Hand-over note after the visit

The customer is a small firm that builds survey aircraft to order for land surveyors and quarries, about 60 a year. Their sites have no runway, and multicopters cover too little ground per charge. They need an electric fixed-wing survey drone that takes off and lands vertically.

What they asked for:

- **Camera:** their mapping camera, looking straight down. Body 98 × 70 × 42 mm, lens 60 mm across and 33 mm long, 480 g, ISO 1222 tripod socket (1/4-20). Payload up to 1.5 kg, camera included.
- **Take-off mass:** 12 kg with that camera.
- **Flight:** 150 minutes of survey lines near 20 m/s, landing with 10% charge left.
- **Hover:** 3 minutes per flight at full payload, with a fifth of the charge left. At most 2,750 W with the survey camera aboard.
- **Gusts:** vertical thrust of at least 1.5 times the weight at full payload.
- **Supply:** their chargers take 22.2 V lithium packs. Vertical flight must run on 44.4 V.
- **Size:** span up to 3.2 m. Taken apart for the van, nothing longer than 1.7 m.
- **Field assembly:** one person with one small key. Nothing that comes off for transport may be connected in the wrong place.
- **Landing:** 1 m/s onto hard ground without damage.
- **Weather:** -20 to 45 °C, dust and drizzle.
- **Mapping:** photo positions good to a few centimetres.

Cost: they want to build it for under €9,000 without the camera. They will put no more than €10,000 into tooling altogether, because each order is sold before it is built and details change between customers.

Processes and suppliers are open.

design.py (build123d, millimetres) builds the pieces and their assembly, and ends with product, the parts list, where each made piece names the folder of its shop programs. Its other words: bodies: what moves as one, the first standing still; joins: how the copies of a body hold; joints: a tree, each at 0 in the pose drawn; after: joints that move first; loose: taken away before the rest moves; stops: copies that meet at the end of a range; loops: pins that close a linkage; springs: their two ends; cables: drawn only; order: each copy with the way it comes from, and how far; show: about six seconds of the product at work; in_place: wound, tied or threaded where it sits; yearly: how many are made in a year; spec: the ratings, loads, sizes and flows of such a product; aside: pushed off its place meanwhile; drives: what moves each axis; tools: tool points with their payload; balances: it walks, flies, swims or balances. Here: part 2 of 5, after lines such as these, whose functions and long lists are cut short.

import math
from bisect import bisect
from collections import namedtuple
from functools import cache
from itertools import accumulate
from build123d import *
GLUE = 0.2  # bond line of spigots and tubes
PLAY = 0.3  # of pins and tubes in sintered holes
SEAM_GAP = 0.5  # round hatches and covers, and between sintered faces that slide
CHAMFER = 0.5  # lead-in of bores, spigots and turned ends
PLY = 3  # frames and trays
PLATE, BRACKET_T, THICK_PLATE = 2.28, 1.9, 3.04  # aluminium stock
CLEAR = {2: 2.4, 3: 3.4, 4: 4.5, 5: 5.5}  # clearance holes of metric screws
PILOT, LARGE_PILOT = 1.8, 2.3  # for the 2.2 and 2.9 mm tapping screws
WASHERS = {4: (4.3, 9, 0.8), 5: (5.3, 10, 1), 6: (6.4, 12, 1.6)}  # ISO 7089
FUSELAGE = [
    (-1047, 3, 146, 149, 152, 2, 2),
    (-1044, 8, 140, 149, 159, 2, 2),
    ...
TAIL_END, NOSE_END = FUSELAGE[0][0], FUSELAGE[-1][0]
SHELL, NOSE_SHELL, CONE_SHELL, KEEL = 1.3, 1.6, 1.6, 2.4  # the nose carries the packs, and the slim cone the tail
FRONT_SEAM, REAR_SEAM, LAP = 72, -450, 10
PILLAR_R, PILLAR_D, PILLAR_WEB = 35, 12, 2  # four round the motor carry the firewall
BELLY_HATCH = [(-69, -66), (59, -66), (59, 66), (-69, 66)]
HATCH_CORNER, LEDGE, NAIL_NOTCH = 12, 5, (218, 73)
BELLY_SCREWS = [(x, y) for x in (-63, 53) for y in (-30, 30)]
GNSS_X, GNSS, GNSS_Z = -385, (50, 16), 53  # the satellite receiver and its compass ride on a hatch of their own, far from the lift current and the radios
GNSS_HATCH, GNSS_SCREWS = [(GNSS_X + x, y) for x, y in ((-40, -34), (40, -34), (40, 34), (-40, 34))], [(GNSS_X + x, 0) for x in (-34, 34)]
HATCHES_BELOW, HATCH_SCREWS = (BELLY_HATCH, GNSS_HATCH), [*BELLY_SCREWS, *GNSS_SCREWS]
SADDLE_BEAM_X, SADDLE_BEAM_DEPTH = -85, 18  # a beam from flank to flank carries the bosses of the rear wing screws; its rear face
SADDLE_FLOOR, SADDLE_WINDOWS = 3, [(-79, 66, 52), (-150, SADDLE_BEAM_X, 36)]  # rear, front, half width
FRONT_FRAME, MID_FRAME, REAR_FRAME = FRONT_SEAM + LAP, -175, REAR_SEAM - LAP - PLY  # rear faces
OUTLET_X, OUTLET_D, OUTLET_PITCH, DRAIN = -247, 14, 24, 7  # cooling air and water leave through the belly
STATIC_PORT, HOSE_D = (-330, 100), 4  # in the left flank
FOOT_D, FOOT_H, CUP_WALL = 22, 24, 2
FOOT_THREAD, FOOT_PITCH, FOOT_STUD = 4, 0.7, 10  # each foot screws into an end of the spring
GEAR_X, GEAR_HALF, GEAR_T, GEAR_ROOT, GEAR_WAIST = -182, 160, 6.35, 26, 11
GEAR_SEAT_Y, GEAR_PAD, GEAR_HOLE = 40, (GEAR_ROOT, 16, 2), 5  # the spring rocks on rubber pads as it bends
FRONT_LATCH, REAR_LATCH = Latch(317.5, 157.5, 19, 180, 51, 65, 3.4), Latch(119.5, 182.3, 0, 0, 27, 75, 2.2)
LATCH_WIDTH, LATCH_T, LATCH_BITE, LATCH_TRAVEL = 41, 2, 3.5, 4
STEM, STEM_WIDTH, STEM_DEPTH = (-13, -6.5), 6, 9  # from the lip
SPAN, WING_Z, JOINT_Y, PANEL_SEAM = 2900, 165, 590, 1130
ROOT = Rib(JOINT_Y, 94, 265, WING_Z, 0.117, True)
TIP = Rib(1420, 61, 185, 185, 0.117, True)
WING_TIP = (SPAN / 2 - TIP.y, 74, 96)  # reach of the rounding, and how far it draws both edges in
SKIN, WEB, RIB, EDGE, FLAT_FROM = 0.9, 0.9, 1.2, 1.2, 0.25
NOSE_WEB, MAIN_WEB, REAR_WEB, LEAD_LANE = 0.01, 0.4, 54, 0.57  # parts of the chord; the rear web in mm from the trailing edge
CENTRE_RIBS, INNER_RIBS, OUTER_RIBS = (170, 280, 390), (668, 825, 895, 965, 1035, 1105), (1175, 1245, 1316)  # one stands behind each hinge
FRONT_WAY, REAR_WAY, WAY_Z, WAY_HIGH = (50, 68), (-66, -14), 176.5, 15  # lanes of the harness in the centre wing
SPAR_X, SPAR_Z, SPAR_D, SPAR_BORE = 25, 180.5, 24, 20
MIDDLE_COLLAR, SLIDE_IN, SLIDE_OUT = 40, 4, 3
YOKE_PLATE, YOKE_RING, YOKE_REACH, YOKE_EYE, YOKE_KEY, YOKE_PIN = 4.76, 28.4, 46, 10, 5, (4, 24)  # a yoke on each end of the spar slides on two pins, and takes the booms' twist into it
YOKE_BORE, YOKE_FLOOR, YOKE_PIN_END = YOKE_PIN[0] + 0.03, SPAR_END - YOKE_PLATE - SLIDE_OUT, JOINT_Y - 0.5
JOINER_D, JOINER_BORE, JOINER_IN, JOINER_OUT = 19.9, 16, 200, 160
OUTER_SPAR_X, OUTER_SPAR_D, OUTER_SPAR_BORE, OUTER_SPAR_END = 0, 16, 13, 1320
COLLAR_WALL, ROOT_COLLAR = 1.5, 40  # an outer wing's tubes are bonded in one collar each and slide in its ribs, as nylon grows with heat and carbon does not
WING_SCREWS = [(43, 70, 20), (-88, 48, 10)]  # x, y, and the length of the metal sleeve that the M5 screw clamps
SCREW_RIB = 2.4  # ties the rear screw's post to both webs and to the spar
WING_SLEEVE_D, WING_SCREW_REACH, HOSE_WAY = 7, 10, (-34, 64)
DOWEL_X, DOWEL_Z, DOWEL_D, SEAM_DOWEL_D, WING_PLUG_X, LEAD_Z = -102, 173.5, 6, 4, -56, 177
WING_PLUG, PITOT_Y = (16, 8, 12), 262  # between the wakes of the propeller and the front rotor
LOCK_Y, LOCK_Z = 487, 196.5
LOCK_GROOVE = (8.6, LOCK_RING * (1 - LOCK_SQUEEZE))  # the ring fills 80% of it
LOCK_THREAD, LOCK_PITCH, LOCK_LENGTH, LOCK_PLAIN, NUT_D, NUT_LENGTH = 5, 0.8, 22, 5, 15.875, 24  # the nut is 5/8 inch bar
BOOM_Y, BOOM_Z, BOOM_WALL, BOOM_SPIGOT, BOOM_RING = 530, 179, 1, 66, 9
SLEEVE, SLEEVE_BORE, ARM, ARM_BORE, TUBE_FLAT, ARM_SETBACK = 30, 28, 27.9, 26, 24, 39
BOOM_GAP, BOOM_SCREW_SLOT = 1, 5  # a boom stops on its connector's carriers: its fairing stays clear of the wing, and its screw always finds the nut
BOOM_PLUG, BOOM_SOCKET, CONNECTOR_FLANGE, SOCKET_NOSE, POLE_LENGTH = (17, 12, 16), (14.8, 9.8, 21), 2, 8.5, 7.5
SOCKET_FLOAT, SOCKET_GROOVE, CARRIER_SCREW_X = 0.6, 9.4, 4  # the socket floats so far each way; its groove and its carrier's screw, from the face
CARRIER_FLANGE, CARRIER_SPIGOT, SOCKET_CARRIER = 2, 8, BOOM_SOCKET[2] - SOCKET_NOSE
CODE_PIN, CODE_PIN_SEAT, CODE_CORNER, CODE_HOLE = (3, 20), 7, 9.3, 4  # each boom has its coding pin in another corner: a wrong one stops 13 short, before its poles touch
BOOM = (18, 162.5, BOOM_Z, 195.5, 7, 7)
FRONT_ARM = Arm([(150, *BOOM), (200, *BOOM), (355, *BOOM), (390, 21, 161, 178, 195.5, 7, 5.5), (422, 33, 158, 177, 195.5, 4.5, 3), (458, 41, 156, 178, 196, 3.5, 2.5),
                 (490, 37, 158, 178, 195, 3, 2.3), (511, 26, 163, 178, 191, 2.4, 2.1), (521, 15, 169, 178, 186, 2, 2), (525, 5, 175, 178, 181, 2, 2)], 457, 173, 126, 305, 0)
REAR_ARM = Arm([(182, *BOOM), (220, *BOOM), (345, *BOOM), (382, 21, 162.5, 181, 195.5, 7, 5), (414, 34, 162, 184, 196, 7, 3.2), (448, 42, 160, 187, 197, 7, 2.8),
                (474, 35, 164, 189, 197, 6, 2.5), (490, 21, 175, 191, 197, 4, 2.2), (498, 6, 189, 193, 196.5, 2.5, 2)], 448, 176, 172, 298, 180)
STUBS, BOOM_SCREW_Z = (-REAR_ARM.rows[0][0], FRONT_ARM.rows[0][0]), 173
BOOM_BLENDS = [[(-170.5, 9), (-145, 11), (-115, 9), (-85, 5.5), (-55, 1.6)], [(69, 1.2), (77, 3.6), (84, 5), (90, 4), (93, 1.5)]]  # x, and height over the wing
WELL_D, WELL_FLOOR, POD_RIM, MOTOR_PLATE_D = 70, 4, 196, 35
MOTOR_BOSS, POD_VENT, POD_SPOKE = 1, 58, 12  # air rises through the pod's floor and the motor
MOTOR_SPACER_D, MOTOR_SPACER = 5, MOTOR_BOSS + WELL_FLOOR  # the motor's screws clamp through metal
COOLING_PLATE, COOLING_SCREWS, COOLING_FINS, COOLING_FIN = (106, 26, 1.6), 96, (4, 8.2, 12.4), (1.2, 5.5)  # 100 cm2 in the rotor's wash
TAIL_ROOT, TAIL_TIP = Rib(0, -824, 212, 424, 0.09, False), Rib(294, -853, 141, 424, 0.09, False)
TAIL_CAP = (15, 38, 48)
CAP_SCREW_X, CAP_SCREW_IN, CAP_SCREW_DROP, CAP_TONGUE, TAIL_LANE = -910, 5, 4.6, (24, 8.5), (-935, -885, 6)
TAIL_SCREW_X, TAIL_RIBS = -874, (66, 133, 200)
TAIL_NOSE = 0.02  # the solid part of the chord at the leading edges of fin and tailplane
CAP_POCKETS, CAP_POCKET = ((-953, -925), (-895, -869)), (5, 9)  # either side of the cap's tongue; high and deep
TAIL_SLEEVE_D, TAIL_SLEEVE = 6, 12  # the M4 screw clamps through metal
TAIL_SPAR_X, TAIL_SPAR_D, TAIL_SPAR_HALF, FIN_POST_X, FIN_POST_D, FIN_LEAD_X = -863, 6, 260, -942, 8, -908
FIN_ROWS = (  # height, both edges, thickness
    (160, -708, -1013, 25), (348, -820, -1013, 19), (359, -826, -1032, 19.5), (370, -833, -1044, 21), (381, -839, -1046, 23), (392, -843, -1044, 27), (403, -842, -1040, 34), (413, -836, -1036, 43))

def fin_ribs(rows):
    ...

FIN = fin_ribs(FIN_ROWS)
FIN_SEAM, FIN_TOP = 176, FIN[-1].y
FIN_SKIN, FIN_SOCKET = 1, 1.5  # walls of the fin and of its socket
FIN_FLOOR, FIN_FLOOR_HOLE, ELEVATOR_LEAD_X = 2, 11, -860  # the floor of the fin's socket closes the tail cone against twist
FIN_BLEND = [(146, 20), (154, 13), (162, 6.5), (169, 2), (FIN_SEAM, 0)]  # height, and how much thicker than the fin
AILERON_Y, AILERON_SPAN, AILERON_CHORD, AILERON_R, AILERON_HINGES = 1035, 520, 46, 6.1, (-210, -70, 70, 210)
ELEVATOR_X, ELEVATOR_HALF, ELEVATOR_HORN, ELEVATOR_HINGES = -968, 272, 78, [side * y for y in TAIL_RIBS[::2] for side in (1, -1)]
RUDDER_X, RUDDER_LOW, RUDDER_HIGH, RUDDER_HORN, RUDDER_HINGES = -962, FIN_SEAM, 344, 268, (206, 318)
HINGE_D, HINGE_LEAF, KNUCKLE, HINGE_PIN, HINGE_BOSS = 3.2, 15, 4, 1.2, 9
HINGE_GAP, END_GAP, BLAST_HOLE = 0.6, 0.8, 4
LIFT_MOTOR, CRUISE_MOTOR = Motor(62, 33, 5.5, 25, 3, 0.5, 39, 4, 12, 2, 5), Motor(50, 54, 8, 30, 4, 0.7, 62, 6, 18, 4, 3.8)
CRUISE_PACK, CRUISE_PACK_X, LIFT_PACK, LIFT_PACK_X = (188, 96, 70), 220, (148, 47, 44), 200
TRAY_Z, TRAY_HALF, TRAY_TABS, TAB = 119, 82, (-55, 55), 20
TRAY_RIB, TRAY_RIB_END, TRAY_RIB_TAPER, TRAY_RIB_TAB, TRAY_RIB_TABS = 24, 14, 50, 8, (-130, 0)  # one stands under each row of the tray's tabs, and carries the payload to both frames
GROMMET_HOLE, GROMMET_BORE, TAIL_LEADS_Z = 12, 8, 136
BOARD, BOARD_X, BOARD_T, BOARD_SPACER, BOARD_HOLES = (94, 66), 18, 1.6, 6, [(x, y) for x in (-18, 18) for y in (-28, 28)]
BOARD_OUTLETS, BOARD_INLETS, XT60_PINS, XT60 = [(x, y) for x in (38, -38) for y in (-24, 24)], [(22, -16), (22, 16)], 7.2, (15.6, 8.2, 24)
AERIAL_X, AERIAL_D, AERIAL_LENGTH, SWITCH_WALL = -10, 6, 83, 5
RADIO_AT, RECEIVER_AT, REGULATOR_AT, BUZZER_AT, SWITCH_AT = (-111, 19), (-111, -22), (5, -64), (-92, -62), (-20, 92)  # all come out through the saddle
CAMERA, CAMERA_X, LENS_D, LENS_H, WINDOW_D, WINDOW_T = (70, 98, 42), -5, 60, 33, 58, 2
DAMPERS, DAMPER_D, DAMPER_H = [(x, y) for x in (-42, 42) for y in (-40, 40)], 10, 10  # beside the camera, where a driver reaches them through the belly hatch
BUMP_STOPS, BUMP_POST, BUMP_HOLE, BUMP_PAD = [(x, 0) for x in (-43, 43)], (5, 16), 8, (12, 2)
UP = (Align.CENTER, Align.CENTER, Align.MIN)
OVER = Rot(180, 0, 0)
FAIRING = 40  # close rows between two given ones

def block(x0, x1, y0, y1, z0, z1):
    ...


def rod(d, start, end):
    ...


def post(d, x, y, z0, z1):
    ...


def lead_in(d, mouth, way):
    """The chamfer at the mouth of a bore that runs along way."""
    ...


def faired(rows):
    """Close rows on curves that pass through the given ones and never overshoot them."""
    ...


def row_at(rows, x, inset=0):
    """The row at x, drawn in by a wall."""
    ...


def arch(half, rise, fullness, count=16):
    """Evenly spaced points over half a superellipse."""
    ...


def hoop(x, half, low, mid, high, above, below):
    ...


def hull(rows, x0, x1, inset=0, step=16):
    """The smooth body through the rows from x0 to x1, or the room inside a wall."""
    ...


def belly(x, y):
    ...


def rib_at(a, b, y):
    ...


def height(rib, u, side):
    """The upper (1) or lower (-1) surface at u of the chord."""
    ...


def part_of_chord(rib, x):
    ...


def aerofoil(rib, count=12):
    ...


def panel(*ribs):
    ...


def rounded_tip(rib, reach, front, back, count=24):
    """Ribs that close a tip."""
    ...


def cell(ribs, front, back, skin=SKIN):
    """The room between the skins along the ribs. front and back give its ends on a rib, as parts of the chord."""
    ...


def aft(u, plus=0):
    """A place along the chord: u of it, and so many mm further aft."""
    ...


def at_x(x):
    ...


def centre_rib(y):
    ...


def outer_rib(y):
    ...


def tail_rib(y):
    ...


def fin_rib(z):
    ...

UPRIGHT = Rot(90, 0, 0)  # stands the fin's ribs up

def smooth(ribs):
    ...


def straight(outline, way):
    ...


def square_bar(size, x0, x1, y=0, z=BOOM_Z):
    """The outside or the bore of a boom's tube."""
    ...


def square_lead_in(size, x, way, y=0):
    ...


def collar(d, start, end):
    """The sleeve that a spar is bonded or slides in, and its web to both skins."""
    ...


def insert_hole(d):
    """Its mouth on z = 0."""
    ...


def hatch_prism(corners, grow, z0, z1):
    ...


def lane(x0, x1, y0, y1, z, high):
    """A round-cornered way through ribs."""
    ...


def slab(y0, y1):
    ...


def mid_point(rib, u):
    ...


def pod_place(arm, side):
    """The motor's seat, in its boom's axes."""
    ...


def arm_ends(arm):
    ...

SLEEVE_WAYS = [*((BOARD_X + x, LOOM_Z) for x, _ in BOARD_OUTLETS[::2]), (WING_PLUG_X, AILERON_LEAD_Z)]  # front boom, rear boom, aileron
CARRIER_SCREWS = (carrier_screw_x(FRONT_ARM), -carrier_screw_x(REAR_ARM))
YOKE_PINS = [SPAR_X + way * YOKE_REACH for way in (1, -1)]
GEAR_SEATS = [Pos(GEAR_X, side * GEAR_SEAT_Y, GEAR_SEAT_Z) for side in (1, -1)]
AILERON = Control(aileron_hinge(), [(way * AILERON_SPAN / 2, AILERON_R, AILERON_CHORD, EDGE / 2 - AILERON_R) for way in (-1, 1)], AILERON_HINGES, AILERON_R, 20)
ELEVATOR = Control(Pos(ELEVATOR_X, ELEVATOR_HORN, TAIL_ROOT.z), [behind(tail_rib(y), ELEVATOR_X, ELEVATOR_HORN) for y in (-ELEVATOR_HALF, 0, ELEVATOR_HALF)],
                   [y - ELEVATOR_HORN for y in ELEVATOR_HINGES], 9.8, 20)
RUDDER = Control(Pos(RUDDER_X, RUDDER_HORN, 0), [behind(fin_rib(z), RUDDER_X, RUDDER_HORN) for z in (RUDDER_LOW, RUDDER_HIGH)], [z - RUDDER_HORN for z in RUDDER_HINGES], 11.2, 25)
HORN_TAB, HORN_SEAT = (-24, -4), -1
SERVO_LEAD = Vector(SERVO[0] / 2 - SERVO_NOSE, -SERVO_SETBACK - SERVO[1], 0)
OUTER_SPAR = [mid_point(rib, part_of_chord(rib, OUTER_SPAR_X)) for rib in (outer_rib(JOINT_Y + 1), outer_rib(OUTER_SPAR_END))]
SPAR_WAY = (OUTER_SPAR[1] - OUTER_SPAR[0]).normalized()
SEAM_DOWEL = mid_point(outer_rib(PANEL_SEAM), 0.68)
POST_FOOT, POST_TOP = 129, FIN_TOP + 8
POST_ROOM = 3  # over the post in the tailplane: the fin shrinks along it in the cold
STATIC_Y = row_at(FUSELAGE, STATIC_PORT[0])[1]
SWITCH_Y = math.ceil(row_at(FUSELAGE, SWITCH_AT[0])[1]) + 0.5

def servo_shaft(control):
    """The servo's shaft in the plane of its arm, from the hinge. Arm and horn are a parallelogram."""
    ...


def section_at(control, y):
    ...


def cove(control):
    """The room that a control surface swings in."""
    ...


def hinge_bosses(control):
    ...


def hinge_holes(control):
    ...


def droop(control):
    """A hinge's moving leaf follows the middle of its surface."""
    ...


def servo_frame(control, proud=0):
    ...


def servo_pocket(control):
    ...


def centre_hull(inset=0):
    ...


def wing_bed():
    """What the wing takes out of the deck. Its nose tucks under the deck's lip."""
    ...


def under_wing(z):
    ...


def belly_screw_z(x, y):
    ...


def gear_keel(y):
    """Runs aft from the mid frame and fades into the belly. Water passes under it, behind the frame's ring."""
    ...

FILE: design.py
def make_centre_fuselage():
    keel = (-20, 70)
    with BuildPart() as room:
        add(centre_hull(SHELL))
        add([hatch_prism(hatch, 4, *keel).cut(centre_hull(SHELL + 2.2)) for hatch in HATCHES_BELOW], mode=Mode.SUBTRACT)  # rims of the hatches
        add((Pos(OUTLET_X, 0) * block(-2 * OUTLET_PITCH, 2 * OUTLET_PITCH, -1.5 * OUTLET_PITCH, 1.5 * OUTLET_PITCH, *keel)).cut(centre_hull(SHELL + 2.2)), mode=Mode.SUBTRACT)  # the belly is thicker round the outlets
        add(under_wing(WING_Z - SADDLE_FLOOR), mode=Mode.SUBTRACT)
        add(straight(hoop(*row_at(FUSELAGE, FRONT_SEAM - 6, NOSE_SHELL + SHELL + 0.5)), (LAP + 7, 0, 0)).cut(under_wing(WING_Z - SADDLE_FLOOR - 2)))
        add(hull(FUSELAGE, REAR_SEAM - LAP - 1, REAR_SEAM + 7, CONE_SHELL + SHELL + 1.5))
        add(block(MID_FRAME - 2, MID_FRAME, -150, 150, 0, 200).cut(straight(hoop(*row_at(FUSELAGE, MID_FRAME - 3, 8)), (4, 0, 0))), mode=Mode.SUBTRACT)  # ring for the frame
        add([gear_keel(side * GEAR_SEAT_Y) for side in (1, -1)], mode=Mode.SUBTRACT)
        add(rod(HOSE_D + 4, (STATIC_PORT[0], STATIC_Y - 9, STATIC_PORT[1]), (STATIC_PORT[0], 120, STATIC_PORT[1])), mode=Mode.SUBTRACT)
        add(rod(19, (SWITCH_AT[0], SWITCH_Y - SWITCH_WALL, SWITCH_AT[1]), (SWITCH_AT[0], 120, SWITCH_AT[1])), mode=Mode.SUBTRACT)  # seat of the switch's nut
        add([post(14, x, side * y, WING_Z - 13.5, 200) for x, y, _ in WING_SCREWS for side in (1, -1)], mode=Mode.SUBTRACT)
        add(block(SADDLE_BEAM_X, SADDLE_BEAM_X + SADDLE_FLOOR, -150, 150, WING_Z - SADDLE_BEAM_DEPTH, 200), mode=Mode.SUBTRACT)
        add([post(9, x, y, 0, belly_screw_z(x, y) + 9.5) for x, y in HATCH_SCREWS], mode=Mode.SUBTRACT)
    with BuildPart() as centre:
        add(centre_hull())
        add(straight(hoop(FRONT_SEAM - 1, *row_at(FUSELAGE, FRONT_SEAM, NOSE_SHELL + GLUE)[1:]), (LAP + 1, 0, 0)).cut(under_wing(WING_Z - SADDLE_FLOOR - GLUE)))
        add(hull(FUSELAGE, REAR_SEAM - LAP, REAR_SEAM + 1, CONE_SHELL + GLUE))
        add(rod(19, (SWITCH_AT[0], 90, SWITCH_AT[1]), (SWITCH_AT[0], SWITCH_Y, SWITCH_AT[1])))
        add([seat * block(-GEAR_PAD[0] / 2, GEAR_PAD[0] / 2, -GEAR_PAD[1] / 2, GEAR_PAD[1] / 2, 0, 20) for seat in GEAR_SEATS])
        add(room.part, mode=Mode.SUBTRACT)
        for hatch in HATCHES_BELOW:
            add(hatch_prism(hatch, 0, *keel).cut(centre_hull(SHELL + 0.05)), mode=Mode.SUBTRACT)
            add(hatch_prism(hatch, -LEDGE, *keel).cut(*(post(8.6, x, y, -30, 80) for x, y in HATCH_SCREWS)), mode=Mode.SUBTRACT)
        add(wing_bed(), mode=Mode.SUBTRACT)
        with BuildSketch(Plane.XY.offset(WING_Z + 1)):
            for rear, front, half in SADDLE_WINDOWS:
                with Locations(((rear + front) / 2, 0)):
                    RectangleRounded(front - rear, 2 * half, 12)
            with Locations(HOSE_WAY):
                SlotOverall(16, 9)
        extrude(amount=-SADDLE_FLOOR - 4, mode=Mode.SUBTRACT)
        with BuildSketch():
            with Locations((OUTLET_X, 0)), GridLocations(OUTLET_PITCH, OUTLET_PITCH, 4, 3):
                Circle(OUTLET_D / 2)
        extrude(amount=60, mode=Mode.SUBTRACT)
        add([Pos(x, side * y, WING_Z) * insert_hole(5) for x, y, _ in WING_SCREWS for side in (1, -1)], mode=Mode.SUBTRACT)
        add([seat * OVER * insert_hole(4) for seat in GEAR_SEATS], mode=Mode.SUBTRACT)
        add([rod(d, (STATIC_PORT[0], STATIC_Y - 10, STATIC_PORT[1]), (STATIC_PORT[0], STATIC_Y + y, STATIC_PORT[1])) for d, y in ((HOSE_D + GLUE, -2), (1.5, 2))], mode=Mode.SUBTRACT)
        add([post(4, x, y, 0, belly_screw_z(x, y) + 12) for x, y in HATCH_SCREWS], mode=Mode.SUBTRACT)
        add(rod(12 + PLAY, (SWITCH_AT[0], 80, SWITCH_AT[1]), (SWITCH_AT[0], 120, SWITCH_AT[1])), mode=Mode.SUBTRACT)
    return centre.part


WINDOW_Z = round(belly(CAMERA_X - WINDOW_D / 2, 0) + SHELL + 1.6, 1)  # seat of the camera's window


def make_belly_hatch():
    with BuildPart() as hatch:
        add(hatch_prism(BELLY_HATCH, -SEAM_GAP, -20, 60))
        add(centre_hull(), mode=Mode.INTERSECT)
        add([post(8, x, y, belly_screw_z(x, y), belly_screw_z(x, y) + 4) for x, y in BELLY_SCREWS])
        add(centre_hull(SHELL).cut(post(WINDOW_D + 9, CAMERA_X, 0, 0, WINDOW_Z + 1)), mode=Mode.SUBTRACT)
        add(post(WINDOW_D + 6.4, CAMERA_X, 0, WINDOW_Z, 40), mode=Mode.SUBTRACT)
        add(post(WINDOW_D, CAMERA_X, 0, 0, 40), mode=Mode.SUBTRACT)
        add([post(CLEAR[3], x, y, 0, 40) for x, y in BELLY_SCREWS], mode=Mode.SUBTRACT)
    return hatch.part


def make_receiver_hatch():
    with BuildPart() as hatch:
        add(hatch_prism(GNSS_HATCH, -SEAM_GAP, 0, 70))
        add(centre_hull(), mode=Mode.INTERSECT)
        add([post(8, x, y, belly_screw_z(x, y), belly_screw_z(x, y) + 4) for x, y in GNSS_SCREWS])
        add(centre_hull(SHELL).cut(Pos(GNSS_X, 0) * washer(GNSS[0] - 7, GNSS[0] + 3, GNSS_Z + 1)), mode=Mode.SUBTRACT)  # a level seat
        add(post(GNSS[0] + 2 * GLUE, GNSS_X, 0, GNSS_Z, 70), mode=Mode.SUBTRACT)
        add([post(CLEAR[3], x, y, 0, 70) for x, y in GNSS_SCREWS], mode=Mode.SUBTRACT)
    return hatch.part


def fin_tang(skin, z0, z1, end=RUDDER_X + 9):
    """The spigot under the fin, its socket and their hollow, lying as the fin does."""
    return cell([fin_rib(FIN_SEAM)._replace(y=z) for z in (z0, z1)], aft(0.02, 3 * skin), at_x(end), skin)


def make_tail_cone():
    """A closed tube under the fin too: only the post and the two servo leads pass the floor of the fin's socket."""
    blend = [rib._replace(thick=rib.thick + more / rib.chord) for z, more in FIN_BLEND for rib in [rib_at(FIN[0], FIN[1], z)]]
    floor, rudder_lead = FIN_SEAM - LAP - GLUE, (RUDDER.place * servo_shaft(RUDDER) * Pos(SERVO_LEAD)).position
    with BuildPart() as room:
        add(hull(FUSELAGE, TAIL_END + 18, REAR_SEAM + 1, CONE_SHELL, step=50))
        add(post(FIN_POST_D + 4, FIN_POST_X, 0, 100, POST_FOOT + 6), mode=Mode.SUBTRACT)
    with BuildPart() as cone:
        add(hull(FUSELAGE, TAIL_END + 20, REAR_SEAM, step=45))
        add(hull(FUSELAGE, TAIL_END, TAIL_END + 20, step=6))
        add(UPRIGHT * smooth(blend))
        add(room.part, mode=Mode.SUBTRACT)
        add([UPRIGHT * cut for cut in (fin_tang(FIN_SOCKET, floor, 200), fin_tang(2 * FIN_SOCKET, 150, floor - FIN_FLOOR, FIN_POST_X + 12))], mode=Mode.SUBTRACT)
        add([post(FIN_FLOOR_HOLE, x, 0, 150, FIN_SEAM) for x in (rudder_lead.X, ELEVATOR_LEAD_X)], mode=Mode.SUBTRACT)
        add(post(FIN_POST_D + 2 * GLUE, FIN_POST_X, 0, POST_FOOT, 200), mode=Mode.SUBTRACT)
    return cone.part


def make_fin():
    """Lies on its side: Y runs up the fin."""
    web = at_x(RUDDER_X + 7.6)
    with BuildPart() as ribs:
        add([slab(y0, y1) for y0, y1 in ((RUDDER_HINGES[0], RUDDER_HINGES[0] + RIB), (RUDDER_HIGH, RUDDER_HIGH + 6))])
        add(block(FIN_LEAD_X - 4, FIN_LEAD_X + 56, 0, 500, -5.5, 5.5), mode=Mode.SUBTRACT)
        add(rod(14, (-790, 0, 0), (-790, 220, 0)), mode=Mode.SUBTRACT)
    with BuildPart() as room:
        add(cell([fin_rib(FIN_SEAM + RIB), FIN[1]], aft(TAIL_NOSE), web, FIN_SKIN))
        add(cell([*FIN[1:-1], fin_rib(FIN_TOP - 2.5)], aft(2 * TAIL_NOSE), at_x(RUDDER_X + 9), skin=1.5))
        add(ribs.part, mode=Mode.SUBTRACT)
        add(fin_tang(2 * FIN_SOCKET, 150, FIN_SEAM + RIB + 1, FIN_POST_X + 12))
        add([servo_frame(RUDDER, 3), *hinge_bosses(RUDDER)], mode=Mode.SUBTRACT)
        add(rod(PILLAR_D, (TAIL_SCREW_X, FIN_TOP - 12, 0), (TAIL_SCREW_X, FIN_TOP, 0)), mode=Mode.SUBTRACT)
        add(block(TAIL_SCREW_X - 1, TAIL_SCREW_X + 1, FIN_TOP - 24, FIN_TOP, -30, 30), mode=Mode.SUBTRACT)  # leads the screw's pull into both skins
        add(cell([fin_rib(z) for z in (352, 359, 370, 381, 391)], at_x(RUDDER_X + 7), aft(1, -24), skin=1.3))
        add(rod(4.5, (RUDDER_X - 12, RUDDER_HIGH - 1, 0), (RUDDER_X - 12, 354, 0)))
    with BuildPart() as fin:
        add(panel(fin_rib(FIN_SEAM), FIN[1]))
        add(fin_tang(FIN_SOCKET + GLUE, FIN_SEAM - LAP, FIN_SEAM + 1, RUDDER_X + 9.3))
        add(smooth(fin_ribs(faired(FIN_ROWS)[FAIRING::FAIRING // 4])))
        add(servo_frame(RUDDER))
        add(room.part, mode=Mode.SUBTRACT)
        add([cove(RUDDER), servo_pocket(RUDDER)], mode=Mode.SUBTRACT)
        with BuildSketch():  # the elevator swings down over this slope
            Polygon((ELEVATOR_X + 10, FIN_TOP + 2), (ELEVATOR_X - 92, FIN_TOP + 2), (ELEVATOR_X - 92, FIN_TOP - 22), (ELEVATOR_X + 10, FIN_TOP - 1), align=None)
        extrude(amount=30, both=True, mode=Mode.SUBTRACT)
        add(hinge_holes(RUDDER), mode=Mode.SUBTRACT)
        add(rod(FIN_POST_D + 2 * GLUE, (FIN_POST_X, 100, 0), (FIN_POST_X, 450, 0)), mode=Mode.SUBTRACT)
        add(lead_in(FIN_POST_D + 2 * GLUE, (FIN_POST_X, FIN_TOP, 0), (0, -1, 0)), mode=Mode.SUBTRACT)
        add(Pos(TAIL_SCREW_X, FIN_TOP, 0) * Rot(-90, 0, 0) * insert_hole(4), mode=Mode.SUBTRACT)
        add(rod(9, (FIN_LEAD_X, FIN_TOP - 4, 0), (FIN_LEAD_X, 450, 0)), mode=Mode.SUBTRACT)
    return fin.part


def make_latch_slider(latch):
    with BuildPart() as slider:
        with BuildSketch():
            with Locations((-latch.length / 2, 0)):
                RectangleRounded(latch.length, LATCH_WIDTH, 2)
        extrude(amount=LATCH_T)
        chamfer(slider.edges().group_by(Axis.Z)[-1], 0.6)
        with Locations(*[(-latch.length / 2 + x, 0, LATCH_T - 0.5) for x in (-4, 0, 4)]):  # grip for a thumb
            Box(1.6, 22, 1, align=UP, mode=Mode.SUBTRACT)
        add(block(*STEM, -STEM_WIDTH / 2, STEM_WIDTH / 2, -STEM_DEPTH - SEAM_GAP, 0))
        add(post(LARGE_PILOT, sum(STEM) / 2, 0, -STEM_DEPTH - 1, 0), mode=Mode.SUBTRACT)
    return slider.part


def make_front_latch():
    return make_latch_slider(FRONT_LATCH)


def make_rear_latch():
    return make_latch_slider(REAR_LATCH)


# ---------------------------------------------------------------- wing


def wing_cells(a, b):
    return [cell([a, b], aft(NOSE_WEB), aft(MAIN_WEB)), cell([a, b], aft(MAIN_WEB, WEB), aft(1, -REAR_WEB))]


def edge_cell(a, b):
    """It has no ribs and both ends open, so that its powder can be blasted out."""
    return cell([a, b], aft(1, WEB - REAR_WEB), aft(1, -12))


def wing_plug_seat():
    wide, high, long = WING_PLUG
    return block(WING_PLUG_X - wide / 2 - GLUE, WING_PLUG_X + wide / 2 + GLUE, JOINT_Y - long, JOINT_Y + long, LEAD_Z - high / 2 - GLUE, LEAD_Z + high / 2 + GLUE)


def dowel_boss(y0, y1):
    return block(DOWEL_X - 6, DOWEL_X + 6, y0, y1, 100, 300)


def boom_blend(rows):
    """The hollow that joins both flanks of a boom to the wing's upper surface."""
    half, _, mid, high, fullness, _ = BOOM
    wires = []
    for x, rise in rows:
        skin = height(ROOT, part_of_chord(ROOT, x), 1) - 0.3
        flank, reach = half * (1 - abs((skin + rise - mid) / (high - mid)) ** fullness) ** (1 / fullness) - 0.4, 1.5 * rise + 2
        left, right = ([Vector(x, BOOM_Y + side * (flank + y), skin + z) for y, z in ((0, rise), (0.14 * reach, 0.18 * rise), (reach, 0), (reach, -0.4))] for side in (1, -1))
        corners = [*left[2:], *right[:1:-1]]
        wires.append(Wire([Edge.make_bezier(*left[:3]), *(Edge.make_line(a, b) for a, b in zip(corners, corners[1:])), Edge.make_bezier(*right[2::-1]), Edge.make_line(right[0], left[0])]))
    return Solid.make_loft(wires)

@cache
def centre_wing_half():
    ends, boom_side, sleeve = (centre_rib(-1), centre_rib(JOINT_Y + 1)), BOOM[0] - 0.5, SLEEVE + 2 * GLUE
    pocket = [SPAR_X + way * (YOKE_REACH + YOKE_EYE / 2 + 1) for way in (-1, 1)]
    with BuildPart() as ribs:
        add([slab(-2, 2), slab(BOOM_Y - boom_side, BOOM_Y + boom_side), slab(JOINT_Y - 4, JOINT_Y + 2), *(slab(y, y + RIB) for y in CENTRE_RIBS)])
        add([dowel_boss(-2, 9), dowel_boss(JOINT_Y - 20, JOINT_Y + 2), block(SPAR_X - 16, SPAR_X + 16, LOCK_Y - 7, LOCK_Y + 7, 100, 300)])
        add([collar(SPAR_D, (SPAR_X, y0, SPAR_Z), (SPAR_X, y1, SPAR_Z)) for y0, y1 in ((0, MIDDLE_COLLAR), (LOCK_Y, JOINT_Y))])
        add(block(pocket[0] - COLLAR_WALL, 300, YOKE_FLOOR - 3, JOINT_Y + 2, 100, 300))
        add([block(x - YOKE_PIN[0], x + YOKE_PIN[0], YOKE_PIN_END - YOKE_PIN[1] - 2, JOINT_Y, 100, 300) for x in YOKE_PINS])
        (x, y, _), (rear_x, rear_y, _) = WING_SCREWS
        add([block(SPAR_X - 16, x + 7, y - 7, y + 7, 100, 300), post(14, rear_x, rear_y, 100, 300)])
        add([lane(*way, -3, BOOM_Y + 25, WAY_Z, WAY_HIGH) for way in (FRONT_WAY, REAR_WAY)], mode=Mode.SUBTRACT)
        add(slab(rear_y - SCREW_RIB / 2, rear_y + SCREW_RIB / 2))  # only round holes pass it, which keep it stiff in shear
        add([rod(GROMMET_HOLE + 3, (x, y - reach, z), (x, y + reach, z)) for x, z in SLEEVE_WAYS for y, reach in ((rear_y, SCREW_RIB), (BOOM_Y, 25))], mode=Mode.SUBTRACT)
        add([rod(d, (x, y, SPAR_Z), (x, JOINT_Y + 3, SPAR_Z)) for d, x, y in ((12, -1, -3), (10, FRONT_WAY[0] + 4, BOOM_Y + 26))], mode=Mode.SUBTRACT)  # a blast lance passes here
    with BuildPart() as room:
        add(wing_cells(*ends))
        add(ribs.part, mode=Mode.SUBTRACT)
    with BuildPart() as wing:
        add(straight(aerofoil(centre_rib(0)), (0, JOINT_Y, 0)))
        add(straight(hoop(STUBS[0], *BOOM), (STUBS[1] - STUBS[0], 0, 0)).translate((0, BOOM_Y, 0)))
        add([boom_blend(rows) for rows in BOOM_BLENDS])
        add(post(13, SPAR_X, LOCK_Y, LOCK_Z - 2.5, LOCK_Z))
        add([room.part, edge_cell(*ends)], mode=Mode.SUBTRACT)
        add(square_bar(sleeve, STUBS[0] - 1, STUBS[1] + 1, BOOM_Y), mode=Mode.SUBTRACT)
        add(square_lead_in(sleeve, STUBS[1], -1, BOOM_Y), mode=Mode.SUBTRACT)
        add(cell([centre_rib(YOKE_FLOOR), ends[1]], at_x(pocket[1]), at_x(pocket[0])), mode=Mode.SUBTRACT)  # the yoke slides in here
        add(rod(SPAR_D + 2 * GLUE, (SPAR_X, -1, SPAR_Z), (SPAR_X, JOINT_Y + 1, SPAR_Z)), mode=Mode.SUBTRACT)
        add([rod(YOKE_PIN[0] + 2 * GLUE, (x, YOKE_PIN_END - YOKE_PIN[1], SPAR_Z), (x, JOINT_Y, SPAR_Z)) for x in YOKE_PINS], mode=Mode.SUBTRACT)
        add([lead_in(YOKE_PIN[0] + 2 * GLUE, (x, YOKE_FLOOR, SPAR_Z), (0, -1, 0)) for x in YOKE_PINS], mode=Mode.SUBTRACT)
        add([rod(SEAM_DOWEL_D + PLAY, (DOWEL_X, -1, DOWEL_Z), (DOWEL_X, 10, DOWEL_Z)), rod(DOWEL_D + PLAY, (DOWEL_X, JOINT_Y - 21, DOWEL_Z), (DOWEL_X, JOINT_Y + 1, DOWEL_Z)), wing_plug_seat()], mode=Mode.SUBTRACT)
        add([lead_in(d, (x, y, z), (0, way, 0)) for d, x, y, z, way in (
            (SPAR_D + 2 * GLUE, SPAR_X, 0, SPAR_Z, 1), (SPAR_D + 2 * GLUE, SPAR_X, YOKE_FLOOR, SPAR_Z, -1), (SEAM_DOWEL_D + PLAY, DOWEL_X, 0, DOWEL_Z, 1), (DOWEL_D + PLAY, DOWEL_X, JOINT_Y, DOWEL_Z, -1))], mode=Mode.SUBTRACT)
        add([post(CLEAR[LOCK_THREAD], SPAR_X, LOCK_Y, SPAR_Z, 250), post(LOCK_GROOVE[0], SPAR_X, LOCK_Y, LOCK_Z - LOCK_GROOVE[1], 250)], mode=Mode.SUBTRACT)
        for x, y, length in WING_SCREWS:
            add([post(WING_SLEEVE_D + GLUE, x, y, 150, 250), post(WASHERS[5][1] + 2 * PLAY, x, y, WING_Z + length, 250)], mode=Mode.SUBTRACT)
        with BuildSketch(Plane.XY.offset(WING_Z - 1)):  # the harness comes up from the fuselage
            for x0, x1 in (FRONT_WAY, REAR_WAY):
                with Locations(((x0 + x1) / 2, 18)):
                    RectangleRounded(x1 - x0, 28, 3)
            with Locations(*[(x, 38) for x, _ in SLEEVE_WAYS]):  # a tie holds each loom here, so that its slack stays in the fuselage
                SlotOverall(5, 2.5)
        extrude(amount=6, mode=Mode.SUBTRACT)
        add([rod(8, (x, BOOM_Y - 40, BOOM_SCREW_Z), (x, BOOM_Y, BOOM_SCREW_Z)) for x in (FRONT_ARM.screw, -REAR_ARM.screw)], mode=Mode.SUBTRACT)  # the heads of boom and carrier screws bear on the sleeve
        add([post(7, x, BOOM_Y, 150, BOOM_Z) for x in CARRIER_SCREWS], mode=Mode.SUBTRACT)
    return wing.part


def mirrored(left):
    with BuildPart() as right:
        add(left)
        mirror(about=Plane.XZ, mode=Mode.REPLACE)
    return right.part


def make_left_centre_wing():
    with BuildPart() as wing:
        add(centre_wing_half())
        with BuildSketch(Plane.XY.offset(WING_Z - 1)):  # pitot and its hose
            with Locations(HOSE_WAY):
                SlotOverall(16, 9)
            with Locations((HOSE_WAY[0], PITOT_Y)):
                SlotOverall(16.3, 6.3)
        extrude(amount=4, mode=Mode.SUBTRACT)
    return wing.part


def make_right_centre_wing():
    return mirrored(centre_wing_half())


def outer_ribs(places):
    """Ribs of the outer panel, with a powder way ahead of the spars and the servo lead's way behind them."""
    with BuildPart() as ribs:
        add([slab(y0, y1) for y0, y1 in places])
        add(rod(11, mid_point(outer_rib(JOINT_Y - 3), 0.15), mid_point(TIP, 0.15)), mode=Mode.SUBTRACT)
        add(rod(10, mid_point(outer_rib(JOINT_Y + 20), LEAD_LANE), mid_point(TIP, LEAD_LANE)), mode=Mode.SUBTRACT)
        add(rod(10, SEAM_DOWEL - SPAR_WAY * 8, SEAM_DOWEL + SPAR_WAY * 8))
    return ribs.part


def outer_bores():
    return [rod(OUTER_SPAR_D + PLAY, OUTER_SPAR[0] - SPAR_WAY * 4, OUTER_SPAR[1] + SPAR_WAY * 4), rod(SEAM_DOWEL_D + PLAY, SEAM_DOWEL - SPAR_WAY * 9, SEAM_DOWEL + SPAR_WAY * 9), *hinge_holes(AILERON)]


def seam_lead_ins(way):
    spar = OUTER_SPAR[0] + SPAR_WAY * ((PANEL_SEAM - OUTER_SPAR[0].Y) / SPAR_WAY.Y)
    return [lead_in(OUTER_SPAR_D + PLAY, spar, SPAR_WAY * way), lead_in(SEAM_DOWEL_D + PLAY, SEAM_DOWEL, SPAR_WAY * way)]


@cache
def make_left_mid_wing():
    joiner_end, joiner_bore = JOINT_Y + JOINER_OUT, JOINER_D + PLAY
    with BuildPart() as room:
        add(wing_cells(outer_rib(JOINT_Y - 1), outer_rib(PANEL_SEAM + 1)))
        add(outer_ribs([(JOINT_Y - 2, JOINT_Y + 4), (joiner_end - 8, joiner_end - 3), (PANEL_SEAM - 2, PANEL_SEAM + 2), *((y, y + RIB) for y in INNER_RIBS)]), mode=Mode.SUBTRACT)
        add([collar(JOINER_D, (SPAR_X, JOINT_Y, SPAR_Z), (SPAR_X, JOINT_Y + ROOT_COLLAR, SPAR_Z)), collar(OUTER_SPAR_D, tuple(OUTER_SPAR[0]), tuple(OUTER_SPAR[0] + SPAR_WAY * ROOT_COLLAR))], mode=Mode.SUBTRACT)
        add([dowel_boss(JOINT_Y - 2, JOINT_Y + 20), servo_frame(AILERON, 3), *hinge_bosses(AILERON)], mode=Mode.SUBTRACT)
    with BuildPart() as wing:
        add(panel(ROOT, outer_rib(PANEL_SEAM)))
        add([room.part, edge_cell(outer_rib(JOINT_Y - 1), outer_rib(AILERON_Y - AILERON_SPAN / 2 + 3))], mode=Mode.SUBTRACT)
        add([cove(AILERON), servo_pocket(AILERON)], mode=Mode.SUBTRACT)
        add(outer_bores(), mode=Mode.SUBTRACT)
        add(rod(joiner_bore, (SPAR_X, JOINT_Y - 1, SPAR_Z), (SPAR_X, joiner_end + 2, SPAR_Z)), mode=Mode.SUBTRACT)
        add([rod(DOWEL_D + PLAY, (DOWEL_X, JOINT_Y - 1, DOWEL_Z), (DOWEL_X, JOINT_Y + 21, DOWEL_Z)), wing_plug_seat()], mode=Mode.SUBTRACT)
        add([*seam_lead_ins(-1), lead_in(joiner_bore, (SPAR_X, JOINT_Y, SPAR_Z), (0, 1, 0)), lead_in(DOWEL_D + PLAY, (DOWEL_X, JOINT_Y, DOWEL_Z), (0, 1, 0))], mode=Mode.SUBTRACT)
    return wing.part


def make_right_mid_wing():
    return mirrored(make_left_mid_wing())


@cache
def make_left_wing_tip():
    tip, last = rounded_tip(TIP, *WING_TIP), outer_rib(TIP.y - 6)
    drains = [mid_point(last, 1 - 40 / last.chord), mid_point(tip[6], 0.45)]
    with BuildPart() as room:
        add(wing_cells(outer_rib(PANEL_SEAM - 1), outer_rib(TIP.y - 1)))
        add([outer_ribs([(PANEL_SEAM - 2, PANEL_SEAM + 2), *((y, y + RIB) for y in OUTER_RIBS)]), *hinge_bosses(AILERON)], mode=Mode.SUBTRACT)
        add(cell([outer_rib(TIP.y + 0.5), tip[6], tip[12]], aft(0.05), aft(0.85), skin=1.4))
        add(rod(9, mid_point(outer_rib(TIP.y - 3), 0.3), mid_point(outer_rib(TIP.y + 3), 0.3)))
        add([rod(6, drain, drain - (0, 0, 20)) for drain in drains])  # blast holes in the lower skin, which drain the wing afterwards
    with BuildPart() as wing:
        add(panel(outer_rib(PANEL_SEAM), TIP))
        add(smooth(tip))
        add(room.part, mode=Mode.SUBTRACT)
        add(edge_cell(outer_rib(AILERON_Y + AILERON_SPAN / 2 - 5), outer_rib(TIP.y - 1)), mode=Mode.SUBTRACT)
        add(cove(AILERON), mode=Mode.SUBTRACT)
        add(outer_bores(), mode=Mode.SUBTRACT)
        add(seam_lead_ins(1), mode=Mode.SUBTRACT)
    return wing.part


def make_right_wing_tip():
    return mirrored(make_left_wing_tip())


# ---------------------------------------------------------------- booms


def left_boom(arm):
    """X runs outward from the middle of the wing. Three rings and a collar bond it to its arm."""
    root, end, pod, bore, arm_end = arm.rows[0][0] + BOOM_GAP, arm.rows[-1][0], pod_place(arm, 1), ARM + 2 * GLUE, arm_ends(arm)[1]
    first, last = (arm.controller + way * (COOLING_PLATE[0] / 2 + PLAY) for way in (-1, 1))
    with BuildPart() as room:
        add(hull(arm.rows, root + BOOM_RING, arm.motor + 0.85 * (end - arm.motor), BOOM_WALL, step=13))
        add([pod * post(WELL_D + 3, 0, 0, -MOTOR_SPACER, 60), pod * block(-22, 22 if end - arm.motor > 60 else 60, -60, 60, -MOTOR_SPACER, 60)], mode=Mode.SUBTRACT)
        add([block(x, x + BOOM_RING, -30, 30, 100, 250) for x in (first + 1 - BOOM_RING, last - 1)], mode=Mode.SUBTRACT)
        add(block(arm_end - 28, arm_end + 6, -bore / 2 - COLLAR_WALL, bore / 2 + COLLAR_WALL, 100, 250), mode=Mode.SUBTRACT)
    with BuildPart() as boom:
        add(hull(arm.rows, root, end, step=14))
        add(room.part, mode=Mode.SUBTRACT)
        add(square_bar(bore, root - 1, arm_end), mode=Mode.SUBTRACT)
        add(square_lead_in(bore, root, 1), mode=Mode.SUBTRACT)
        add([pod * post(WELL_D, 0, 0, -MOTOR_BOSS, 60), pod * post(POD_VENT, 0, 0, -40, -MOTOR_SPACER)], mode=Mode.SUBTRACT)
        add(pod * post(MOTOR_PLATE_D, 0, 0, -MOTOR_BOSS - 1, 0))
        with BuildSketch(Plane(pod).offset(1)):  # four windows under the openings of the motor's base
            Circle(POD_VENT / 2 - 0.5)
            Circle(MOTOR_PLATE_D / 2 + 1, mode=Mode.SUBTRACT)
            with PolarLocations(0, 2, 45, 180):
                Rectangle(POD_VENT, POD_SPOKE, mode=Mode.SUBTRACT)
            Circle(6.5)
            with PolarLocations(LIFT_MOTOR.circle / 2, 4, 45):
                Circle(MOTOR_SPACER_D / 2 + GLUE)
        extrude(amount=-MOTOR_SPACER - 2, mode=Mode.SUBTRACT)
        add(pod * block(-ARM_SETBACK - 2, 3 - WELL_D / 2, -7.5, 7.5, 0, 7), mode=Mode.SUBTRACT)  # phase leads
        add(block(first, last, -COOLING_PLATE[1] / 2 - PLAY, COOLING_PLATE[1] / 2 + PLAY, 100, BOOM_Z), mode=Mode.SUBTRACT)
    return boom.part


@cache
def make_left_front_boom():
    return left_boom(FRONT_ARM)


def make_right_front_boom():
    return mirrored(make_left_front_boom())


@cache
def make_left_rear_boom():
    return left_boom(REAR_ARM)


def make_right_rear_boom():
    return mirrored(make_left_rear_boom())


def make_plug_carrier():
    """About the end of its arm, on which its flange stops. It takes the plug in any of four turns, which set its coding hole."""
    wide, high, _ = BOOM_PLUG
    with BuildPart() as carrier:
        add([square_bar(SLEEVE_BORE - 2 * PLAY, -CARRIER_FLANGE, 0, z=0), square_bar(ARM_BORE - PLAY, 0, CARRIER_SPIGOT, z=0)])
        chamfer([*carrier.edges().group_by(Axis.X)[0], *carrier.edges().group_by(Axis.X)[-1]], CHAMFER)
        with BuildSketch(Plane.YZ):
            with PolarLocations(0, 2, angular_range=180):
                Rectangle(wide + PLAY, high + PLAY)
            with Locations((CODE_CORNER, CODE_CORNER)):
                Circle(CODE_HOLE / 2)
        extrude(amount=CARRIER_SPIGOT, both=True, mode=Mode.SUBTRACT)
        add(Pos(-CARRIER_FLANGE, CODE_CORNER, CODE_CORNER) * Rot(0, 90, 0) * Solid.make_cone(CODE_HOLE / 2 + PLAY, CODE_HOLE / 2, CHAMFER), mode=Mode.SUBTRACT)
    return carrier.part


def make_socket_carrier():
    """About its face, on which the boom stops. It is screwed to the sleeve's floor; the socket slides in from the side, and the sleeve shuts it in."""
    (wide, high, _), size = BOOM_SOCKET, SLEEVE_BORE - PLAY
    with BuildPart() as carrier:
        add(square_bar(size, -SOCKET_CARRIER, 0, z=-PLAY / 2))
        chamfer(carrier.edges().group_by(Axis.X)[0], CHAMFER)
        with Locations((0, -wide / 2 - SOCKET_FLOAT, 0)):
            Box(2 * SOCKET_CARRIER, size, high + 2 * SOCKET_FLOAT, align=(Align.MAX, Align.MIN, Align.CENTER), mode=Mode.SUBTRACT)
        with Locations((-SOCKET_GROOVE, 0, 0)):
            Box(CONNECTOR_FLANGE + 2 * GLUE, 2 * size, high + 2 * (CONNECTOR_FLANGE + SOCKET_FLOAT), mode=Mode.SUBTRACT)
        with BuildSketch(Plane.YZ):
            with GridLocations(2 * CODE_CORNER, 2 * CODE_CORNER, 2, 2):
                Circle((CODE_PIN[0] + GLUE) / 2)
        extrude(amount=-CODE_PIN_SEAT, mode=Mode.SUBTRACT)
        add(post(4, -CARRIER_SCREW_X, 0, -size, 0), mode=Mode.SUBTRACT)
    return carrier.part


# ---------------------------------------------------------------- tailplane and control surfaces


def make_tailplane():
    z, half = TAIL_ROOT.z, TAIL_TIP.y
    web = lambda rib: part_of_chord(rib, ELEVATOR_X + section_at(ELEVATOR, rib.y - ELEVATOR_HORN)[1] + HINGE_GAP + 1.3)
    with BuildPart() as ribs:
        add([slab(*sorted((side * y0, side * y1))) for y0, y1 in (*((y, y + RIB) for y in TAIL_RIBS), (TAIL_SPAR_HALF - 4, TAIL_SPAR_HALF - 2), (half - 2 * CAP_SCREW_IN, half + 2)) for side in (1, -1)])
        add(lane(*TAIL_LANE[:2], -half - 3, half + 3, z, TAIL_LANE[2]), mode=Mode.SUBTRACT)
        add([block(TAIL_SCREW_X - 7, TAIL_SPAR_X + 6, -7, 7, 400, 450), post(FIN_POST_D + 4, FIN_POST_X, 0, 400, 450), block(ELEVATOR_X, FIN_POST_X, -RIB / 2, RIB / 2, 400, 450), servo_frame(ELEVATOR, 3)])
        add(hinge_bosses(ELEVATOR))
    with BuildPart() as room:
        add(cell([tail_rib(-half - 1), TAIL_ROOT, tail_rib(half + 1)], aft(TAIL_NOSE), web))
        add(ribs.part, mode=Mode.SUBTRACT)
    with BuildPart() as tail:
        add(panel(tail_rib(-half), TAIL_ROOT, TAIL_TIP))
        add((UPRIGHT * straight(aerofoil(FIN[-1]), (0, 7.5, 0))).cut(block(-1100, ELEVATOR_X + 10, -50, 50, 400, 450)))  # seat on the fin
        add(servo_frame(ELEVATOR))
        add(room.part, mode=Mode.SUBTRACT)
        add([cove(ELEVATOR), servo_pocket(ELEVATOR)], mode=Mode.SUBTRACT)
        add([*hinge_holes(ELEVATOR), rod(TAIL_SPAR_D + PLAY, (TAIL_SPAR_X, -half - 1, z), (TAIL_SPAR_X, half + 1, z))], mode=Mode.SUBTRACT)
        add([post(TAIL_SLEEVE_D + GLUE, TAIL_SCREW_X, 0, 400, 450), post(WASHERS[4][1] + 2 * PLAY, TAIL_SCREW_X, 0, FIN_TOP + TAIL_SLEEVE, 450)], mode=Mode.SUBTRACT)
        add([post(FIN_POST_D + PLAY, FIN_POST_X, 0, 400, POST_TOP + POST_ROOM), post(9, FIN_LEAD_X, 0, 400, z)], mode=Mode.SUBTRACT)
        add([lead_in(FIN_POST_D + PLAY, (FIN_POST_X, 0, FIN_TOP), (0, 0, 1)), *(lead_in(TAIL_SPAR_D + PLAY, (TAIL_SPAR_X, side * half, z), (0, -side, 0)) for side in (1, -1))], mode=Mode.SUBTRACT)
        for y in (half - CAP_SCREW_IN, CAP_SCREW_IN - half):
            add([post(CLEAR[2], CAP_SCREW_X, y, 400, z), post(4.8, CAP_SCREW_X, y, 400, z - CAP_SCREW_DROP)], mode=Mode.SUBTRACT)
    return tail.part


def make_tail_cap():
    """About the root of its peg. A screw through its tongue holds it."""
    x, (wide, long), half = CAP_SCREW_X - TAIL_SPAR_X, CAP_TONGUE, (TAIL_LANE[2] - PLAY) / 2
    with BuildPart() as tongue:
        add(block(x - wide / 2, x + wide / 2, -long, 1, -half, half))
        chamfer(tongue.edges().group_by(Axis.Y)[0], CHAMFER)
        add(post(PILOT, x, -CAP_SCREW_IN, -half, half), mode=Mode.SUBTRACT)
    with BuildPart() as cap:
        add(smooth(rounded_tip(TAIL_TIP._replace(y=0, le=TAIL_TIP.le - TAIL_SPAR_X, z=0), *TAIL_CAP)))
        add(Pos(0, -5, 0) * Rot(-90, 0, 0) * pin(TAIL_SPAR_D, 6))
        add(tongue.part)
        add([lane(x0 - TAIL_SPAR_X, x1 - TAIL_SPAR_X, 0, CAP_POCKET[1], 0, CAP_POCKET[0]) for x0, x1 in CAP_POCKETS], mode=Mode.SUBTRACT)
    return cap.part


def wedge(y, r, chord, drop, skin=0):
    """A control surface's section: a round nose about the hinge line and two straight flanks."""
    length, tilt = math.hypot(chord, drop), math.atan2(drop, chord)
    lean = math.asin((r - EDGE / 2) / length)
    nose = r - skin
    end = min(length, (nose - 0.5) / math.tan(lean)) if skin else length
    half = (nose - end * math.sin(lean)) / math.cos(lean)
    spots = [(-nose * math.sin(lean), nose * math.cos(lean)), (nose, 0), (-nose * math.sin(lean), -nose * math.cos(lean)), (-end, -half), (-end, half)]
    top, front, low, *edge = [Vector(u * math.cos(tilt) + v * math.sin(tilt), y, v * math.cos(tilt) - u * math.sin(tilt)) for u, v in spots]
    return Wire([Edge.make_three_point_arc(top, front, low), Edge.make_line(low, edge[0]), Edge.make_line(*edge), Edge.make_line(edge[1], top)])


def make_control_surface(control):
    """Its hollow is open at both ends and passes behind the ribs; each bay has two blast holes in its nose, which the cove hides."""
    (first, *_), *inner, (last, *_) = control.sections
    stations, knuckle = sorted([first, 0, *control.hinges, last]), KNUCKLE / 2 + PLAY
    fan = knuckle + 10 * math.tan(math.radians(control.throw))

    def body(beyond, skin=0):
        return Solid.make_loft([wedge(*section_at(control, y), skin) for y in (first - beyond, *(s[0] for s in inner), last + beyond)], ruled=True)

    with BuildPart() as room:
        add(body(0, SKIN))
        add([block(HORN_TAB[0] - 2, 10, -3, 3, -12, 12), *(block(-HINGE_LEAF - 3, 10, y - HINGE_BOSS / 2, y + HINGE_BOSS / 2, -12, 12) for y in control.hinges)], mode=Mode.SUBTRACT)
    with BuildPart() as surface:
        add(body(-END_GAP))
        add(room.part, mode=Mode.SUBTRACT)
        add([rod(BLAST_HOLE, (0, y, 0), (10, y, 0)) for a, b in zip(stations, stations[1:]) if b - a > 20 for y in ((3 * a + b) / 4, (a + 3 * b) / 4)], mode=Mode.SUBTRACT)
        for y in control.hinges:
            with BuildSketch(Plane.XZ.offset(-y)):  # the fixed leaf swings in here
                Polygon((-knuckle, -knuckle), (0, -knuckle), (10, -fan), (10, fan), (0, knuckle), (-knuckle, knuckle), align=None)
            extrude(amount=KNUCKLE / 2 + SEAM_GAP, both=True, mode=Mode.SUBTRACT)
            add(droop(control) * rod(HINGE_D + 2 * GLUE, (0, y, 0), (-HINGE_LEAF - 1, y, 0)), mode=Mode.SUBTRACT)
        add(block(HORN_TAB[0] - GLUE, HORN_TAB[1] + GLUE, -BRACKET_T / 2 - GLUE, BRACKET_T / 2 + GLUE, -12, HORN_SEAT), mode=Mode.SUBTRACT)
    return surface.part


def make_aileron():
    return make_control_surface(AILERON)


def make_elevator():
    return make_control_surface(ELEVATOR)


def make_rudder():
    return make_control_surface(RUDDER)


# ---------------------------------------------------------------- frames, trays and plates, flat on z = 0


def frame_outline(x, inset, top=None):
    """The fuselage's section as a chain of arcs: across to the right, height upward."""
    _, half, low, mid, high, above, below = row_at(FUSELAGE, x, inset)
    upper, lower = arch(half, high - mid, above, 24)[0], arch(half, low - mid, below, 24)[0]
    points = [(y, mid + z) for y, z in upper + lower[-2::-1]]
    with BuildSketch() as outline:
        with BuildLine():
            for k in range(0, len(points) - 1, 2):
                ThreePointArc(*points[k:k + 3])
        make_face()
        if top:
            with Locations((0, top)):
                Rectangle(300, 200, align=(Align.CENTER, Align.MIN), mode=Mode.SUBTRACT)
    return outline.sketch


def tray_slots():
    """Each takes a tab of the avionics tray, and under it one of its rib."""
    with BuildSketch() as slots:
        with Locations(*[(y, TRAY_Z - PLY / 2) for y in TRAY_TABS]):
            Rectangle(TAB + 0.2, PLY + 0.2)
            Rectangle(PLY + 0.2, PLY / 2 + TRAY_RIB_TAB + 0.1, align=(Align.CENTER, Align.MAX))
    return slots.sketch


def make_front_frame():
    with BuildPart() as frame:
        with BuildSketch():
            add(frame_outline(FRONT_SEAM, NOSE_SHELL + 0.5, WING_Z - SADDLE_FLOOR - 0.5))
            add(tray_slots(), mode=Mode.SUBTRACT)
            with Locations((-73, 131), (73, 131)):  # leads and cooling air; the buffers bear on the spine between
                RectangleRounded(27, 15, 5, mode=Mode.SUBTRACT)
            with Locations((-62, 72), (62, 72)):
                RectangleRounded(44, 60, 16, mode=Mode.SUBTRACT)
            with Locations((0, 143)):
                RectangleRounded(90, 16, 7, mode=Mode.SUBTRACT)
        extrude(amount=PLY)
    return frame.part


def make_mid_frame():
    """Its deep floor stands on the seats of the leaf spring, and leads a landing into both flanks."""
    with BuildPart() as frame:
        with BuildSketch():
            add(frame_outline(MID_FRAME, SHELL + 0.7, TRAY_Z + 20))
            add(tray_slots(), mode=Mode.SUBTRACT)
            with Locations((0, TRAY_Z + 6 + 20)):
                RectangleRounded(130, 40, 6, mode=Mode.SUBTRACT)
            with Locations((0, 84)):
                RectangleRounded(130, 38, 18, mode=Mode.SUBTRACT)
        extrude(amount=PLY)
    return frame.part


def make_rear_frame():
    with BuildPart() as frame:
        with BuildSketch():
            add(frame_outline(REAR_FRAME, CONE_SHELL + 0.5))
            with Locations((0, 99)):
                RectangleRounded(80, 46, 20, mode=Mode.SUBTRACT)
            with Locations((0, TAIL_LEADS_Z)):
                Circle(GROMMET_HOLE / 2, mode=Mode.SUBTRACT)
        extrude(amount=PLY)
    return frame.part


def make_gear_spring():
    """A tapered leaf. With its rubber feet it gives 21 N/mm a side: a landing at 1 m/s takes 12 mm and 250 N, and 210 MPa at the screws."""
    seat = GEAR_SEAT_Y + GEAR_PAD[1] / 2
    side = [(GEAR_WAIST / 2, -GEAR_HALF), (GEAR_ROOT / 2, -seat), (GEAR_ROOT / 2, seat), (GEAR_WAIST / 2, GEAR_HALF)]
    with BuildPart() as spring:
        with BuildSketch() as plan:
            Polygon(*side, *((-x, -y) for x, y in side), align=None)
            with GridLocations(0, 2 * GEAR_HALF, 1, 2):
                Circle(FOOT_D / 2 + 1)
            fillet([v for v in plan.vertices() if seat < abs(v.Y) < GEAR_HALF - 1], 8)
            with GridLocations(0, 2 * GEAR_SEAT_Y, 1, 2):
                Circle(GEAR_HOLE / 2, mode=Mode.SUBTRACT)
            with GridLocations(0, 2 * GEAR_HALF, 1, 2):
                Circle(FOOT_THREAD / 2, mode=Mode.SUBTRACT)
        extrude(amount=GEAR_T)
    return spring.part


def make_spar_yoke():
    """Its two keys lie in notches of the spar's end, clear of the joiner; its eyes are reamed to slide on their pins."""
    with BuildPart() as yoke:
        with BuildSketch():
            lean = math.asin((YOKE_RING - YOKE_EYE) / 2 / YOKE_REACH)
            flank = [(x + d / 2 * math.sin(lean), d / 2 * math.cos(lean)) for x, d in ((0, YOKE_RING), (YOKE_REACH, YOKE_EYE))]
            with PolarLocations(0, 2):
                Polygon((0, 0), *((x, -y) for x, y in flank), *flank[::-1], align=None)
            Circle(YOKE_RING / 2)
            Circle((SPAR_D + GLUE) / 2, mode=Mode.SUBTRACT)
            with PolarLocations(SPAR_BORE / 2 + PLAY, 2):
                Rectangle(SPAR_D - SPAR_BORE, YOKE_KEY, align=(Align.MIN, Align.CENTER))
            with PolarLocations(YOKE_REACH, 2):
                Circle(YOKE_EYE / 2)
                Circle(YOKE_BORE / 2, mode=Mode.SUBTRACT)
            with PolarLocations(YOKE_REACH / 2, 2):
                Circle(YOKE_EYE / 2, mode=Mode.SUBTRACT)
        extrude(amount=YOKE_PLATE)
    return yoke.part


def make_gear_pad():
    with BuildPart() as pad:
        with BuildSketch():
            RectangleRounded(*GEAR_PAD[:2], 2)
            Circle(CLEAR[4] / 2, mode=Mode.SUBTRACT)
        extrude(amount=GEAR_PAD[2])
    return pad.part


DAMPER_PLACES = [(CAMERA_X + x, y) for x, y in DAMPERS]
BOARD_SCREWS = [(BOARD_X + x, y) for x, y in BOARD_HOLES]
BUMP_PLACES = [(CAMERA_X + x, y) for x, y in BUMP_STOPS]

SWITCH_WAY, CAMERA_WAY, PACK_WAY = (-68, 68), (-88, 68), (BOARD_X + BOARD_INLETS[0][0], 67)


def make_avionics_tray():
    rear = MID_FRAME + PLY
    with BuildPart() as tray:
        with BuildSketch():
            with Locations(((rear + FRONT_FRAME) / 2, 0)):
                Rectangle(FRONT_FRAME - rear, 2 * TRAY_HALF)
                with Locations(*[(0, y) for y in TRAY_TABS]):
                    Rectangle(FRONT_FRAME - rear + 2 * PLY, TAB)
            with Locations(*[(x, y) for x in TRAY_RIB_TABS for y in TRAY_TABS]):
                Rectangle(TAB + 0.2, PLY + 0.2, mode=Mode.SUBTRACT)
            with Locations(*DAMPER_PLACES, *BOARD_SCREWS, *BUMP_PLACES):
                Circle(CLEAR[3] / 2, mode=Mode.SUBTRACT)
            with Locations(SWITCH_WAY, CAMERA_WAY):
                Circle(GROMMET_HOLE / 2, mode=Mode.SUBTRACT)
            with Locations((RADIO_AT[0] + AERIAL_X, RADIO_AT[1])):
                Circle(AERIAL_D / 2 + 1, mode=Mode.SUBTRACT)
            with Locations(PACK_WAY):
                RectangleRounded(24, 14, 6, mode=Mode.SUBTRACT)
            with Locations((rear + 19, 0), (FRONT_FRAME - 19, 0)):
                RectangleRounded(24, 84, 10, mode=Mode.SUBTRACT)
            with Locations((CAMERA_X, 0)):
                RectangleRounded(48, 36, 10, mode=Mode.SUBTRACT)
        extrude(amount=PLY)
    return tray.part


def make_tray_rib():
    """The tray lies on y = 0."""
    rear = MID_FRAME + PLY
    with BuildPart() as rib:
        with BuildSketch():
            Polygon((rear, 0), (rear, -TRAY_RIB_END), (rear + TRAY_RIB_TAPER, -TRAY_RIB), (FRONT_FRAME - TRAY_RIB_TAPER, -TRAY_RIB), (FRONT_FRAME, -TRAY_RIB_END), (FRONT_FRAME, 0), align=None)
            with Locations((MID_FRAME, 0)):
                Rectangle(FRONT_FRAME + PLY - MID_FRAME, TRAY_RIB_TAB, align=(Align.MIN, Align.MAX))
            with Locations(*[(x, 0) for x in TRAY_RIB_TABS]):
                Rectangle(TAB, 2 * PLY)
        extrude(amount=PLY)
    return rib.part


STRAP_Y = CRUISE_PACK[1] / 2 + 1.5
